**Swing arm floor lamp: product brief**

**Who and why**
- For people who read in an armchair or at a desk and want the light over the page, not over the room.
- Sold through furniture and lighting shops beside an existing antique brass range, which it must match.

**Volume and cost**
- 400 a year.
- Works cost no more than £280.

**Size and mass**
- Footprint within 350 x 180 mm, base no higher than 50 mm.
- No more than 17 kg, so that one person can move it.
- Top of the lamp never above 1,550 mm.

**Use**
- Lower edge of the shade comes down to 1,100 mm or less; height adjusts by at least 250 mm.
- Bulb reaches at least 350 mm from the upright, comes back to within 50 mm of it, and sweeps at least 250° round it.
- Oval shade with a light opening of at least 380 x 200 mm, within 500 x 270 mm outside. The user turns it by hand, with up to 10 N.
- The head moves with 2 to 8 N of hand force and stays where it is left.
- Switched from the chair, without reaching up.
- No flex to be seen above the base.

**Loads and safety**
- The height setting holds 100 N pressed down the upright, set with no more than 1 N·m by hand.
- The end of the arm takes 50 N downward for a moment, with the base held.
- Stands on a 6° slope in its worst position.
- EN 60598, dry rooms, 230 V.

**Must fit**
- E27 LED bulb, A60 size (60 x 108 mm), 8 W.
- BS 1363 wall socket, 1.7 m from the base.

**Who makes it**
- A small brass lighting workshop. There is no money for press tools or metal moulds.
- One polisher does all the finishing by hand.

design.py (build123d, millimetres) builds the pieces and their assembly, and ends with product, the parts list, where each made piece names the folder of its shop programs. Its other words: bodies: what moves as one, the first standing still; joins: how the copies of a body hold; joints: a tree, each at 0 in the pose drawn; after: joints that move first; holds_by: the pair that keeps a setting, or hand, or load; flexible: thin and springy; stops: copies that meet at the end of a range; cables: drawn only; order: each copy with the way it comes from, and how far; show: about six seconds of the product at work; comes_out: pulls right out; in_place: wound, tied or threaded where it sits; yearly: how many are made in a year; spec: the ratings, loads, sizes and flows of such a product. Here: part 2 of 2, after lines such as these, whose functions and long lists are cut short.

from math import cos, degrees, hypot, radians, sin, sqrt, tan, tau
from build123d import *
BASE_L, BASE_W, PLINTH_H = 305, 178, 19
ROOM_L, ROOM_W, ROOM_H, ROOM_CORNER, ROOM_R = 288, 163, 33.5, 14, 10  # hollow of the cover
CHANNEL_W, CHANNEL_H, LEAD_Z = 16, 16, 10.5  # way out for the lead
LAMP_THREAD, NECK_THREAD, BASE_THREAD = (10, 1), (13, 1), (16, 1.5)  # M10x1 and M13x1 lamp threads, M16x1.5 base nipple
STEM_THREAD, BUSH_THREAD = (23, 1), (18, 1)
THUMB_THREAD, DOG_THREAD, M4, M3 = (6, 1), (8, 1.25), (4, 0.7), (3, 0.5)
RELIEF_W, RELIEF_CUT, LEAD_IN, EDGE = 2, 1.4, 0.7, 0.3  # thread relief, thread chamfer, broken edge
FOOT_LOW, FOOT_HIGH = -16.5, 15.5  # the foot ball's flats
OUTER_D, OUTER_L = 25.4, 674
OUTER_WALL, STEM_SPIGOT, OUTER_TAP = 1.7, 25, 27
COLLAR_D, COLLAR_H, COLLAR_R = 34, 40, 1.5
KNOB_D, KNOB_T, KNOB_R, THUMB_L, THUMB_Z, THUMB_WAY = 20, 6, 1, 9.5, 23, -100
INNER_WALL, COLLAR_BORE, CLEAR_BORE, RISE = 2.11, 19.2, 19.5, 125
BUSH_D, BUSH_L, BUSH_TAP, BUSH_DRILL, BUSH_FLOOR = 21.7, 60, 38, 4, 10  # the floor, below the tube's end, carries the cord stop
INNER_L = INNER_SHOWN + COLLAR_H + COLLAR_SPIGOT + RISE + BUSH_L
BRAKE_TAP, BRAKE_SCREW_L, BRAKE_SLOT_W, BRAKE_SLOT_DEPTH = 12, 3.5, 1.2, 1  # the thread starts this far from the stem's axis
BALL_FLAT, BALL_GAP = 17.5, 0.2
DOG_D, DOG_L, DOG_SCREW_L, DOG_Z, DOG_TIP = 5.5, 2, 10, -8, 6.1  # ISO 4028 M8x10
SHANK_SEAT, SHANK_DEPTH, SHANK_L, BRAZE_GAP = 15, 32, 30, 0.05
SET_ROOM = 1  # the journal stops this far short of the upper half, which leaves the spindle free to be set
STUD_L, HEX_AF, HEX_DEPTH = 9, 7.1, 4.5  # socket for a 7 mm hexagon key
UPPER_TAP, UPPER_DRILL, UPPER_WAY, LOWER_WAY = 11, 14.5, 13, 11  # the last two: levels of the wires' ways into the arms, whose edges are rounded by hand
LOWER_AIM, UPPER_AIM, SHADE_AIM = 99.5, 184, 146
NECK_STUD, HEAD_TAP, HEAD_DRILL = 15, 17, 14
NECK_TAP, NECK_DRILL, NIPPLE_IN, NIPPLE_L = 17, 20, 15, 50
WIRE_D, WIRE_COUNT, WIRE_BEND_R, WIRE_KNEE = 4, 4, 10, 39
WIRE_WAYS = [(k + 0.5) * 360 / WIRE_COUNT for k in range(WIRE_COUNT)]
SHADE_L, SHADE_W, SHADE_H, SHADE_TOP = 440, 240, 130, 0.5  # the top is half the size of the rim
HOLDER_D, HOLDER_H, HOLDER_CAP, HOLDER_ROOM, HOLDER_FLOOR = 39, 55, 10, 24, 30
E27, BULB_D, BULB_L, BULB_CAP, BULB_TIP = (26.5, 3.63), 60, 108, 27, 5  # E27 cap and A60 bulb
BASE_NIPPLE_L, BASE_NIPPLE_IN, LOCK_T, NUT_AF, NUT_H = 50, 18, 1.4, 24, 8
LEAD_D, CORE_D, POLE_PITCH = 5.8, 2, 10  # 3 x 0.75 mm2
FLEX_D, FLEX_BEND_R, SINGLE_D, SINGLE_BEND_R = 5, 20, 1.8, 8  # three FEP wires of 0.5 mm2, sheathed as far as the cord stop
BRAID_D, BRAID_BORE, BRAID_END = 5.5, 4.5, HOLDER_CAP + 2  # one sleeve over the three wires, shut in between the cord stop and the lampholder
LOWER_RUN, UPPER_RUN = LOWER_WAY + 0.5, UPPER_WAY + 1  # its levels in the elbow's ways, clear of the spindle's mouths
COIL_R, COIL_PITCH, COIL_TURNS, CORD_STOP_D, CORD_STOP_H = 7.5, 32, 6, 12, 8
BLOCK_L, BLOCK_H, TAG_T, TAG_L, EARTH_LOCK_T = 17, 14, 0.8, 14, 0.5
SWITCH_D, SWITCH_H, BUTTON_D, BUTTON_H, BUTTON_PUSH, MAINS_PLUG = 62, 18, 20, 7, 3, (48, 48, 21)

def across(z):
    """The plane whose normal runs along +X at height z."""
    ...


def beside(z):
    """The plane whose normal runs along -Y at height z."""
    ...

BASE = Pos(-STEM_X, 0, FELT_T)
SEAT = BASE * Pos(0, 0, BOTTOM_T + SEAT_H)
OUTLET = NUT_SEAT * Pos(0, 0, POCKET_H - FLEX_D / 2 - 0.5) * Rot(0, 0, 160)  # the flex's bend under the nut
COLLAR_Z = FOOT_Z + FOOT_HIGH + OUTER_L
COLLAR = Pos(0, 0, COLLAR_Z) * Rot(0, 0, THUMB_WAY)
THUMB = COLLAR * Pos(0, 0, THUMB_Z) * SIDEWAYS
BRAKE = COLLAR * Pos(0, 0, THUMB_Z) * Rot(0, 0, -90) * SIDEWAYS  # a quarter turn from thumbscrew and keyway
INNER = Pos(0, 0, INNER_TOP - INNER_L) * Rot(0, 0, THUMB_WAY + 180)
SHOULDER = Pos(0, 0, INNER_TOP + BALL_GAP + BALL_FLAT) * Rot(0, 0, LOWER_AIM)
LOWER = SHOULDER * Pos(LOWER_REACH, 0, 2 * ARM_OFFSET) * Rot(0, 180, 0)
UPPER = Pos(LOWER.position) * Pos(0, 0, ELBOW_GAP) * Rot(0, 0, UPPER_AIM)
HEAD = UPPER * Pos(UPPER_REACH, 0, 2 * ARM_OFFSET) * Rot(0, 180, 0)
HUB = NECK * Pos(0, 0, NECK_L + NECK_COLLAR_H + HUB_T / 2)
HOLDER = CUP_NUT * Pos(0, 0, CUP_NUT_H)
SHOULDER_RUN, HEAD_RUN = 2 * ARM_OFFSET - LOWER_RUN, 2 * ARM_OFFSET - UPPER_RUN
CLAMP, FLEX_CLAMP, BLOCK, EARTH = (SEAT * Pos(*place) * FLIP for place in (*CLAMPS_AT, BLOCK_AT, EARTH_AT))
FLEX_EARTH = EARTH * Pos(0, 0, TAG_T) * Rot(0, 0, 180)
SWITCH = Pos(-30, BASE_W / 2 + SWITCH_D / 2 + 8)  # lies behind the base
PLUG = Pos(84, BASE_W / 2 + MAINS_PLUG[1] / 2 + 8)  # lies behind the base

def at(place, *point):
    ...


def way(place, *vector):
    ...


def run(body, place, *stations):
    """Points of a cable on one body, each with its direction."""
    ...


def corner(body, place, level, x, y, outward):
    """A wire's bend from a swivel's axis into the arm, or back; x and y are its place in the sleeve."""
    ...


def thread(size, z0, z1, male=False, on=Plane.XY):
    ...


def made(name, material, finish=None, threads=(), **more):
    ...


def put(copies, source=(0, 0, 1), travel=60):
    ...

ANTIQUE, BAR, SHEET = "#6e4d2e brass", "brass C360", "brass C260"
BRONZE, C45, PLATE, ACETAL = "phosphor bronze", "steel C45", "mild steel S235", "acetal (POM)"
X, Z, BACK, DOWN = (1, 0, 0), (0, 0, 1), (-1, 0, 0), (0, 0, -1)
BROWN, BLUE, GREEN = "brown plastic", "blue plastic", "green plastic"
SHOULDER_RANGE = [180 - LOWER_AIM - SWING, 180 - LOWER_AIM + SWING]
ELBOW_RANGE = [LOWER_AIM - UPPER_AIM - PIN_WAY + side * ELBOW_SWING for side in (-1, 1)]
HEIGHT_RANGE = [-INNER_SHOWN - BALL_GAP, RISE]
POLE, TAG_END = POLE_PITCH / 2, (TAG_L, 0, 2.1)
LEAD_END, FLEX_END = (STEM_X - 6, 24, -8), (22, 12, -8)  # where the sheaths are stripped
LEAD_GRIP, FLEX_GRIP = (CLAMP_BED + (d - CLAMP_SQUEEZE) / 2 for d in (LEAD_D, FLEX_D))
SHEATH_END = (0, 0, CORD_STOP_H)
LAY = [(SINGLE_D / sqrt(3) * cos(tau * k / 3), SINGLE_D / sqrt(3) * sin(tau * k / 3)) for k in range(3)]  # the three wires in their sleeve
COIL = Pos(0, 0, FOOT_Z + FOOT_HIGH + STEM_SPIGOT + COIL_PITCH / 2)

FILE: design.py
product = {
    "name": "Swing arm floor lamp",
    "yearly": 400,
    "pieces": {
        **made("Base cover", "brass CC754S", ANTIQUE),
        **made("Top plate", SHEET, ANTIQUE),
        **made("Weight", "cast iron", "black paint"),
        **made("Bottom plate", PLATE, "zinc steel"),
        **made("Felt", "felt", "black felt"),
        **made("Foot ring", BAR, ANTIQUE),

        **made("Foot ball", BAR, ANTIQUE, [thread(STEM_THREAD, FOOT_HIGH + RELIEF_W, FOOT_HIGH + STEM_SPIGOT, True)]),
        **made("Outer tube", SHEET, ANTIQUE, [thread(STEM_THREAD, 0, OUTER_TAP), thread(STEM_THREAD, OUTER_L - OUTER_TAP, OUTER_L)]),
        **made("Collar", BAR, ANTIQUE, [thread(STEM_THREAD, -STEM_SPIGOT, -RELIEF_W, True),
                                        thread(THUMB_THREAD, COLLAR_BORE / 2, COLLAR_D / 2, on=across(THUMB_Z)),
                                        thread(LAMP_THREAD, BRAKE_TAP, COLLAR_D / 2, on=beside(THUMB_Z))]),
        **made("Key", PLATE, "blackened steel"),
        **made("Thumbscrew", BAR, ANTIQUE, [thread(THUMB_THREAD, -THUMB_L, -RELIEF_W, True)]),
        **made("Screw tip", ACETAL, "black plastic"),
        **made("Brake pad", ACETAL, "black plastic"),
        **made("Brake screw", BAR, ANTIQUE, [thread(LAMP_THREAD, 0, BRAKE_SCREW_L, True)]),
        **made("Inner tube", SHEET, ANTIQUE, [thread(BUSH_THREAD, 0, BUSH_TAP - RELIEF_W, True)]),
        **made("Guide bush", ACETAL, "black plastic", [thread(BUSH_THREAD, -RELIEF_W, BUSH_TAP)]),
        **made("Shoulder spindle", C45, "steel"),
        **made("Swivel ball", BAR, ANTIQUE),
        **made("Lower arm", SHEET, ANTIQUE),
        **made("Upper arm", SHEET, ANTIQUE),
        **made("Lower elbow", BAR, ANTIQUE),
        **made("Upper elbow", BAR, ANTIQUE, [thread(LAMP_THREAD, 0, UPPER_TAP)]),
        **made("Elbow spindle", C45, "blackened steel", [thread(LAMP_THREAD, RELIEF_W - SET_ROOM, STUD_L, True)]),
        **made("Thrust washer", ACETAL, "black plastic"),
        **made("Flange washer", ACETAL, "black plastic"),
        **made("Elbow plug", BAR, ANTIQUE),
        **made("Head ball", BAR, ANTIQUE, [thread(NECK_THREAD, -BALL_FLAT, HEAD_TAP - BALL_FLAT)]),
        **made("Neck", BAR, ANTIQUE, [thread(NECK_THREAD, RELIEF_W, NECK_STUD, True)]),
        **made("Neck collar", BAR, ANTIQUE),
        **made("Carrier hub", BAR, ANTIQUE),
        **made("Carrier wire", BRONZE, "#6e4d2e bronze"),  # hard drawn
        **made("Shade", SHEET, ANTIQUE, inside="white paint"),  # the reflector
        **made("Rim hoop", SHEET, ANTIQUE),
        **made("Top hoop", SHEET, ANTIQUE),
        **made("Spacer", BAR, ANTIQUE),
        **made("Cup", SHEET, ANTIQUE),
        "Bottom screw": {"bought": "ISO10642 M4x12"},
        "Base nipple": {"bought": "profiled hollow nipple M16x1.5 x 50, 14 across flats", "material": "steel", "finish": "zinc steel", "threads": [thread(BASE_THREAD, -BASE_NIPPLE_L, 0, True)]},
        "Lock washer": {"bought": "toothed lock washer DIN 6797 J17", "material": "steel", "finish": "zinc steel"},
        "Nut": {"bought": "ISO4035 M16x1.5"},
        "Dog screw": {"bought": "dog point set screw ISO 4028 M8x10 with locking patch", "material": "steel", "finish": "blackened steel", "threads": [thread(DOG_THREAD, DOG_L, DOG_SCREW_L, True)]},
        "Wave washer": {"bought": "wave washer 12.2 x 15.8 x 0.25, bright, free height 2.1, 30 N at 1.6", "flexible": True, "material": "spring steel", "finish": "steel"},
        "Brake spring": {"bought": "4 disc springs DIN 2093 8 x 4.2 x 0.3, stacked in series, drawn as one", "material": "spring steel", "finish": "steel"},
        "Cord stop": {"bought": "clip-on cord stop for 5 mm flex", "material": "PA6", "finish": "white plastic"},
        **{name: {"bought": f"silicone-coated glass-fibre sleeving 4.5 x 0.5, 4 kV, {part} of one uncut 1 m length", "material": "silicone", "finish": "black rubber"}
           for name, part in (("Lower sleeve", "lower part"), ("Upper sleeve", "upper part"))},
        "Stop pin": {"bought": "ISO2338 4x10"},
        "Lamp nipple": {"bought": "hollow lamp nipple M10x1 x 50", "material": "steel", "finish": "zinc steel", "threads": [thread(LAMP_THREAD, 0, NIPPLE_L, True)]},
        "Cup washer": {"bought": "toothed lock washer DIN 6797 J10.5", "material": "steel", "finish": "zinc steel"},
        "Cup nut": {"bought": "ISO4035 M10x1"},

        "Lampholder": {"bought": "E27 lampholder 250 V 4 A, M10x1 metal bracket with earth terminal", "material": "bakelite", "finish": "black plastic", "grams": 40,
                       "threads": [thread(LAMP_THREAD, 0, HOLDER_CAP), thread(E27, HOLDER_FLOOR, HOLDER_H)]},
        "Bulb": {"bought": "LED bulb A60 E27 230 V 8 W 806 lm", "material": "glass", "finish": "white plastic", "grams": 35, "threads": [thread(E27, BULB_TIP, BULB_CAP, True)]},
        "Grommet": {"bought": "screw-in cord grommet M10x1", "material": "PA6", "finish": "black plastic", "threads": [thread(LAMP_THREAD, -9, 0, True)]},
        "Cord clamp": {"bought": "two-part cord clamp for 6 mm flex", "material": "PA6", "finish": "white plastic"},
        "Flex clamp": {"bought": "two-part cord clamp for 5 mm flex", "material": "PA6", "finish": "white plastic"},
        "Clamp screw": {"bought": "ISO7045 M3x16"},
        "Terminal block": {"bought": "terminal block 2-way 250 V 6 A", "material": "PA6", "finish": "white plastic", "grams": 6},
        "Block screw": {"bought": "ISO7045 M3x20"},
        "Earth tag": {"bought": "crimp ring terminal M4", "material": "copper", "finish": "copper"},
        "Earth washer": {"bought": "toothed lock washer DIN 6797 A4.3", "material": "steel", "finish": "zinc steel"},
        "Earth screw": {"bought": "ISO7045 M4x8"},
        "Foot switch": {"bought": "inline foot switch 250 V 2 A", "material": "PC", "finish": "black plastic", "grams": 40},
        "Switch button": {"bought": "inline foot switch 250 V 2 A", "material": "PC", "finish": "black plastic", "grams": 3},
        "Mains plug": {"bought": "mains plug BS 1363 with 3 A fuse", "material": "PC", "finish": "black plastic", "grams": 45},
    },
    "bodies": {
        "base": [],
        "thumbscrew": ["Thumbscrew-1", "Screw tip-1"],
        "stem": ["Inner tube-1", "Guide bush-1", "Cord stop-1", "Shoulder spindle-1", "Wave washer-1"],
        "lower arm": ["Swivel ball-1", "Dog screw-1", "Lower arm-1", "Lower elbow-1", "Stop pin-1", "Thrust washer-1", "Wave washer-2", "Flange washer-1", "Elbow plug-1", "Lower sleeve-1"],
        "upper arm": ["Upper elbow-1", "Elbow spindle-1", "Upper arm-1", "Head ball-1", "Neck-1", "Lamp nipple-1", "Neck collar-1",
                      "Wave washer-3", "Spacer-1", "Cup-1", "Cup washer-1", "Cup nut-1", "Lampholder-1", "Bulb-1", "Upper sleeve-1"],
        "shade": ["Carrier hub-1", *[f"Carrier wire-{k + 1}" for k in range(WIRE_COUNT)], "Shade-1", "Rim hoop-1", "Top hoop-1"],
        "button": ["Switch button-1"],
    },

    "joins": [
        ["Felt-1", "Bottom plate-1", "glue"],
        ["Top plate-1", "Base cover-1", "glue"],  # epoxy, in a jig, once both are finished; the stem clamps it too
        ["Screw tip-1", "Thumbscrew-1", "press"],
        ["Stop pin-1", "Lower elbow-1", "press"],
        ["Elbow plug-1", "Lower elbow-1", "press"],
        # Silver-brazed by torch in jigs, and the fillets dressed
        ["Shoulder spindle-1", "Inner tube-1", "solder"],
        ["Lower arm-1", "Swivel ball-1", "solder"], ["Lower arm-1", "Lower elbow-1", "solder"],
        ["Upper arm-1", "Upper elbow-1", "solder"], ["Upper arm-1", "Head ball-1", "solder"],
        # Soft-soldered in a jig
        ["Rim hoop-1", "Shade-1", "solder"], ["Top hoop-1", "Shade-1", "solder"],
        *[[f"Carrier wire-{k + 1}", other, "solder"] for k in range(WIRE_COUNT) for other in ("Carrier hub-1", "Shade-1")],
        # Screwed joints that a swing or a bulb would undo have medium thread locker, which yields to a strap wrench
        ["Nut-1", "Base nipple-1", "glue"], ["Base nipple-1", "Foot ball-1", "glue"], ["Foot ball-1", "Outer tube-1", "glue"], ["Collar-1", "Outer tube-1", "glue"],
        ["Brake screw-1", "Collar-1", "glue"],  # lacquer over its outer end seals the setting
        ["Elbow spindle-1", "Upper elbow-1", "glue"], ["Neck-1", "Head ball-1", "glue"], ["Lamp nipple-1", "Neck-1", "glue"], ["Lampholder-1", "Lamp nipple-1", "glue"],
    ],
    "joints": [
        {"name": "thumbscrew", "type": "screw", "on": "base", "moves": "thumbscrew", "at": at(THUMB, 0, 0, 0), "axis": way(THUMB, *Z), "pitch": THUMB_THREAD[1], "range": [0, 6 * 360], "comes_out": True},
        {"name": "height", "type": "slide", "on": "base", "moves": "stem", "at": [0, 0, COLLAR_Z], "axis": Z, "range": HEIGHT_RANGE,
         "after": {"thumbscrew": 360}, "holds_by": ["Screw tip-1", "Inner tube-1"]},
        # All three swivels are packed with PTFE grease, so that they drag less than the height lock holds and the base bears
        {"name": "shoulder", "type": "hinge", "on": "stem", "moves": "lower arm", "at": at(SHOULDER, 0, 0, DOG_Z), "axis": Z, "range": SHOULDER_RANGE,
         "holds_by": ["Wave washer-1", "Swivel ball-1"]},
        {"name": "elbow", "type": "hinge", "on": "lower arm", "moves": "upper arm", "at": at(LOWER, 0, 0, 0), "axis": Z, "range": ELBOW_RANGE,
         "holds_by": ["Wave washer-2", "Upper elbow-1"]},
        {"name": "shade", "type": "hinge", "on": "upper arm", "moves": "shade", "at": at(HUB, 0, 0, 0), "axis": Z, "holds_by": ["Wave washer-3", "Carrier hub-1"]},
        {"name": "switch", "type": "slide", "on": "base", "moves": "button", "at": at(SWITCH, 0, 0, SWITCH_H), "axis": DOWN, "range": [0, BUTTON_PUSH]},  # push on, push off
    ],
    "stops": [  # the shade has none
        {"joint": "thumbscrew", "at": 0, "between": ["Screw tip-1", "Inner tube-1"]},
        {"joint": "height", "at": HEIGHT_RANGE[0], "between": ["Swivel ball-1", "Collar-1"]},
        {"joint": "height", "at": HEIGHT_RANGE[1], "between": ["Guide bush-1", "Collar-1"]},
        *[{"joint": "shoulder", "at": end, "between": ["Dog screw-1", "Shoulder spindle-1"]} for end in SHOULDER_RANGE],
        *[{"joint": "elbow", "at": end, "between": ["Stop pin-1", "Upper elbow-1"]} for end in ELBOW_RANGE],
    ],
    "cables": [
        # Three-core lead, 2 m long, drawn short: plug to switch, and on through grommet and clamp
        {"d": LEAD_D, "finish": "black rubber", "through": run("base", PLUG, ((-MAINS_PLUG[0] / 2, 0, 8), BACK)) + run("base", SWITCH, ((SWITCH_D / 2, 0, 8), BACK))},
        {"d": LEAD_D, "finish": "black rubber", "through": run("base", SWITCH, ((-SWITCH_D / 2, 0, 8), BACK), ((-55, -17, 4), (0, -1, 0)), ((-30, -35, 3), X))
         + run("base", BASE, ((BASE_L / 2 - 4, BASE_W / 2 + 4, 2), X), ((BASE_L / 2 + 18, BASE_W / 2 - 20, 2), (0, -1, 0)), ((BASE_L / 2 + 20, 16, 6), (0, -1, 0.2)),
               ((BASE_L / 2 + 4, 0, LEAD_Z), BACK), ((ROOM_L / 2 - 6, 0, LEAD_Z), BACK))
         + run("base", CLAMP, ((5, 0, LEAD_GRIP), BACK), ((-5, 0, LEAD_GRIP), BACK)) + run("base", SEAT, (LEAD_END, BACK))},
        # Its live, neutral and earth cores
        {"d": CORE_D, "finish": BROWN, "through": run("base", SEAT, (LEAD_END, BACK)) + run("base", BLOCK, ((BLOCK_L / 2, -POLE, BLOCK_H / 2), BACK), ((2, -POLE, BLOCK_H / 2), BACK))},
        {"d": CORE_D, "finish": BLUE, "through": run("base", SEAT, (LEAD_END, BACK)) + run("base", BLOCK, ((BLOCK_L / 2, POLE, BLOCK_H / 2), BACK), ((2, POLE, BLOCK_H / 2), BACK))},
        {"d": CORE_D, "finish": GREEN, "through": run("base", SEAT, (LEAD_END, BACK), ((62, 0, -12), (0, -1, 0))) + run("base", EARTH, (TAG_END, BACK))},
        # Wires of the inner flex, in the base. Live and neutral are double insulated up to the lampholder, so no single fault makes the stem or an arm live
        {"d": SINGLE_D, "finish": BROWN, "through": run("base", BLOCK, ((-2, -POLE, BLOCK_H / 2), BACK), ((-BLOCK_L / 2, -POLE, BLOCK_H / 2), BACK)) + run("base", SEAT, (FLEX_END, BACK))},
        {"d": SINGLE_D, "finish": BLUE, "through": run("base", BLOCK, ((-2, POLE, BLOCK_H / 2), BACK), ((-BLOCK_L / 2, POLE, BLOCK_H / 2), BACK)) + run("base", SEAT, (FLEX_END, BACK))},
        {"d": SINGLE_D, "finish": GREEN, "through": run("base", FLEX_EARTH, (TAG_END, X)) + run("base", SEAT, ((26, -3, -7), (0, 1, 0)), (FLEX_END, BACK))},
        # Inner flex, clamped at both ends of a ready-made coil in the outer tube that takes up the stroke; its 34 turns are drawn as 6
        {"d": FLEX_D, "finish": "white rubber", "through":
            run("base", SEAT, (FLEX_END, BACK)) + run("base", FLEX_CLAMP, ((5, 0, FLEX_GRIP), BACK), ((-5, 0, FLEX_GRIP), BACK))
            + run("base", SEAT, ((-17, -8, -10), (0, -1, -0.2)), ((3, -28, -16), X))
            + run("base", OUTLET, ((FLEX_BEND_R, 0, 0), BACK), ((0, 0, -FLEX_BEND_R), DOWN))
            + run("base", COIL, ((0, 0, -COIL_PITCH / 2), Z))
            + [run("base", COIL * Rot(0, 0, 90 * k), ((COIL_R, 0, k * COIL_PITCH / 4), (0, COIL_R, COIL_PITCH / tau)))[0] for k in range(4 * COIL_TURNS)]
            + run("base", COIL, ((0, 0, (COIL_TURNS + 0.25) * COIL_PITCH), Z)) + run("stem", INNER, ((0, 0, -BUSH_FLOOR), Z), (SHEATH_END, Z))},
        # Above the cord stop its three wires lie slack in the sleeve, which keeps them off every edge, and a swivel's twist runs out along the tubes on both sides
        *[{"d": SINGLE_D, "finish": colour, "through":
            run("stem", INNER, (SHEATH_END, Z), ((x, y, BUSH_TAP), Z), ((x, y, INNER_L - SHANK_L), Z))
            + corner("lower arm", SHOULDER, SHOULDER_RUN, x, y, True) + corner("lower arm", LOWER, LOWER_RUN, -x, y, False)
            + corner("upper arm", UPPER, UPPER_RUN, x, y, True) + corner("upper arm", HEAD, HEAD_RUN, -x, y, False)
            + run("upper arm", HOLDER, ((x, y, BRAID_END), Z), ((*terminal, HOLDER_ROOM - 3), Z))}
          for colour, (x, y), terminal in ((BROWN, LAY[2], (-POLE_PITCH, 0)), (BLUE, LAY[0], (POLE_PITCH, 0)), (GREEN, LAY[1], (0, POLE_PITCH)))],
    ],
    # Brazed and soldered groups are finished before they meet other pieces. The flex goes in first, and the lamp is built along it
    "order": [
        # The flex's wires are passed up through the bush and the inner tube, and the cord stop is clipped on, before the bush is screwed home
        {"group": "slider", "steps": [put("Inner tube-1"), put("Shoulder spindle-1"), put("Collar-1", DOWN, INNER_L), put("Key-1", way(COLLAR, *BACK), 20),
                                      {"group": "bush", "steps": [put("Guide bush-1"), put("Cord stop-1", Z, 100)]}, put("@bush", DOWN, 100)]},
        {"group": "thumbscrew", "steps": [put("Thumbscrew-1"), put("Screw tip-1", way(THUMB, *DOWN))]},
        # The coil goes down the open outer tube ahead of the bush, and its straight tail through foot ball and nipple, whose flats are set in line with the base
        {"group": "stem", "steps": [put("Outer tube-1"), put("@slider", Z, INNER_L), *[put(copy, way(BRAKE, *Z)) for copy in ("Brake pad-1", "Brake spring-1", "Brake screw-1")],
                                    put("@thumbscrew", way(THUMB, *Z)), put("Foot ball-1", DOWN), put("Base nipple-1", DOWN)]},
        put("Base cover-1"), put("Top plate-1"), put("Weight-1", DOWN), put("Foot ring-1"), put("@stem"),
        put("Lock washer-1", DOWN), put("Nut-1", DOWN),
        {"group": "upper arm", "steps": [put("Upper arm-1"), put("Upper elbow-1", way(UPPER, *BACK)), put("Head ball-1", way(UPPER, *X))]},
        # The elbow is set and its drag tried first. Then, before the plug goes in, the sleeve is drawn through the arms with the wires in it, each corner being reached by its open bore: swivel ball, plug hole, head ball
        {"group": "arms", "steps": [put("Lower arm-1"), put("Swivel ball-1", way(SHOULDER, *BACK)), put("Lower elbow-1", way(SHOULDER, *X)), put("Stop pin-1"), put("Thrust washer-1"),
                                    put("Wave washer-2"), put("@upper arm"), put("Flange washer-1", DOWN), put("Elbow spindle-1", DOWN),
                                    *[{"put": [part], "in_place": "threaded"} for part in ("Lower sleeve-1", "Upper sleeve-1")], put("Elbow plug-1", DOWN)]},
        put("Wave washer-1"), put("@arms", Z, INNER_L), put("Dog screw-1", way(SHOULDER, *X), 20),
        *[put(copy, Z, 120) for copy in ("Neck-1", "Lamp nipple-1", "Neck collar-1")],
        {"group": "shell", "steps": [put("Shade-1"), put("Top hoop-1", DOWN, 2 * SHADE_H), put("Rim hoop-1", DOWN)]},
        {"group": "shade", "steps": [put("Carrier hub-1"), *[put(f"Carrier wire-{k + 1}", way(HUB * Rot(0, 0, aim), *X), 20) for k, aim in enumerate(WIRE_WAYS)], put("@shell", Z, SHADE_H)]},
        put("@shade"), *[put(copy, Z, 200) for copy in ("Wave washer-3", "Spacer-1", "Cup-1", "Cup washer-1", "Cup nut-1", "Lampholder-1")],
        put("Grommet-1", X), put("Cord clamp-1, Flex clamp-1", DOWN), put("Clamp screw-1, Clamp screw-2, Clamp screw-3, Clamp screw-4", DOWN),
        put("Terminal block-1", DOWN), put("Block screw-1", DOWN), put("Earth tag-1", DOWN), put("Earth tag-2", DOWN), put("Earth washer-1", DOWN), put("Earth screw-1", DOWN),
        put("Bottom plate-1", DOWN), put("Bottom screw-1, Bottom screw-2, Bottom screw-3, Bottom screw-4", DOWN), put("Felt-1", DOWN),
        put("Foot switch-1, Switch button-1"), put("Mains plug-1"), put("Bulb-1", Z, 200),
    ],
    "show": [
        {"move": {"switch": BUTTON_PUSH}, "seconds": 0.2},
        {"move": {"switch": 0}, "light": True, "seconds": 0.3},
        {"move": {"thumbscrew": 360}, "seconds": 0.5},
        {"move": {"height": RISE}, "seconds": 1},
        {"move": {"thumbscrew": 0}, "seconds": 0.5},
        {"move": {"shoulder": 180 - LOWER_AIM, "elbow": LOWER_AIM - UPPER_AIM, "shade": UPPER_AIM - SHADE_AIM}, "seconds": 1.5},
        {"move": {"shoulder": 170, "elbow": 20, "shade": -30}, "seconds": 2},
    ],
    "spec": {"volts": 230, "watts": 8, "ip": 20, "grams": 16530, "loads": [{"on": "Swivel ball-1", "newtons": 100, "way": DOWN}, {"on": "Head ball-1", "newtons": 50, "way": DOWN}]},
}
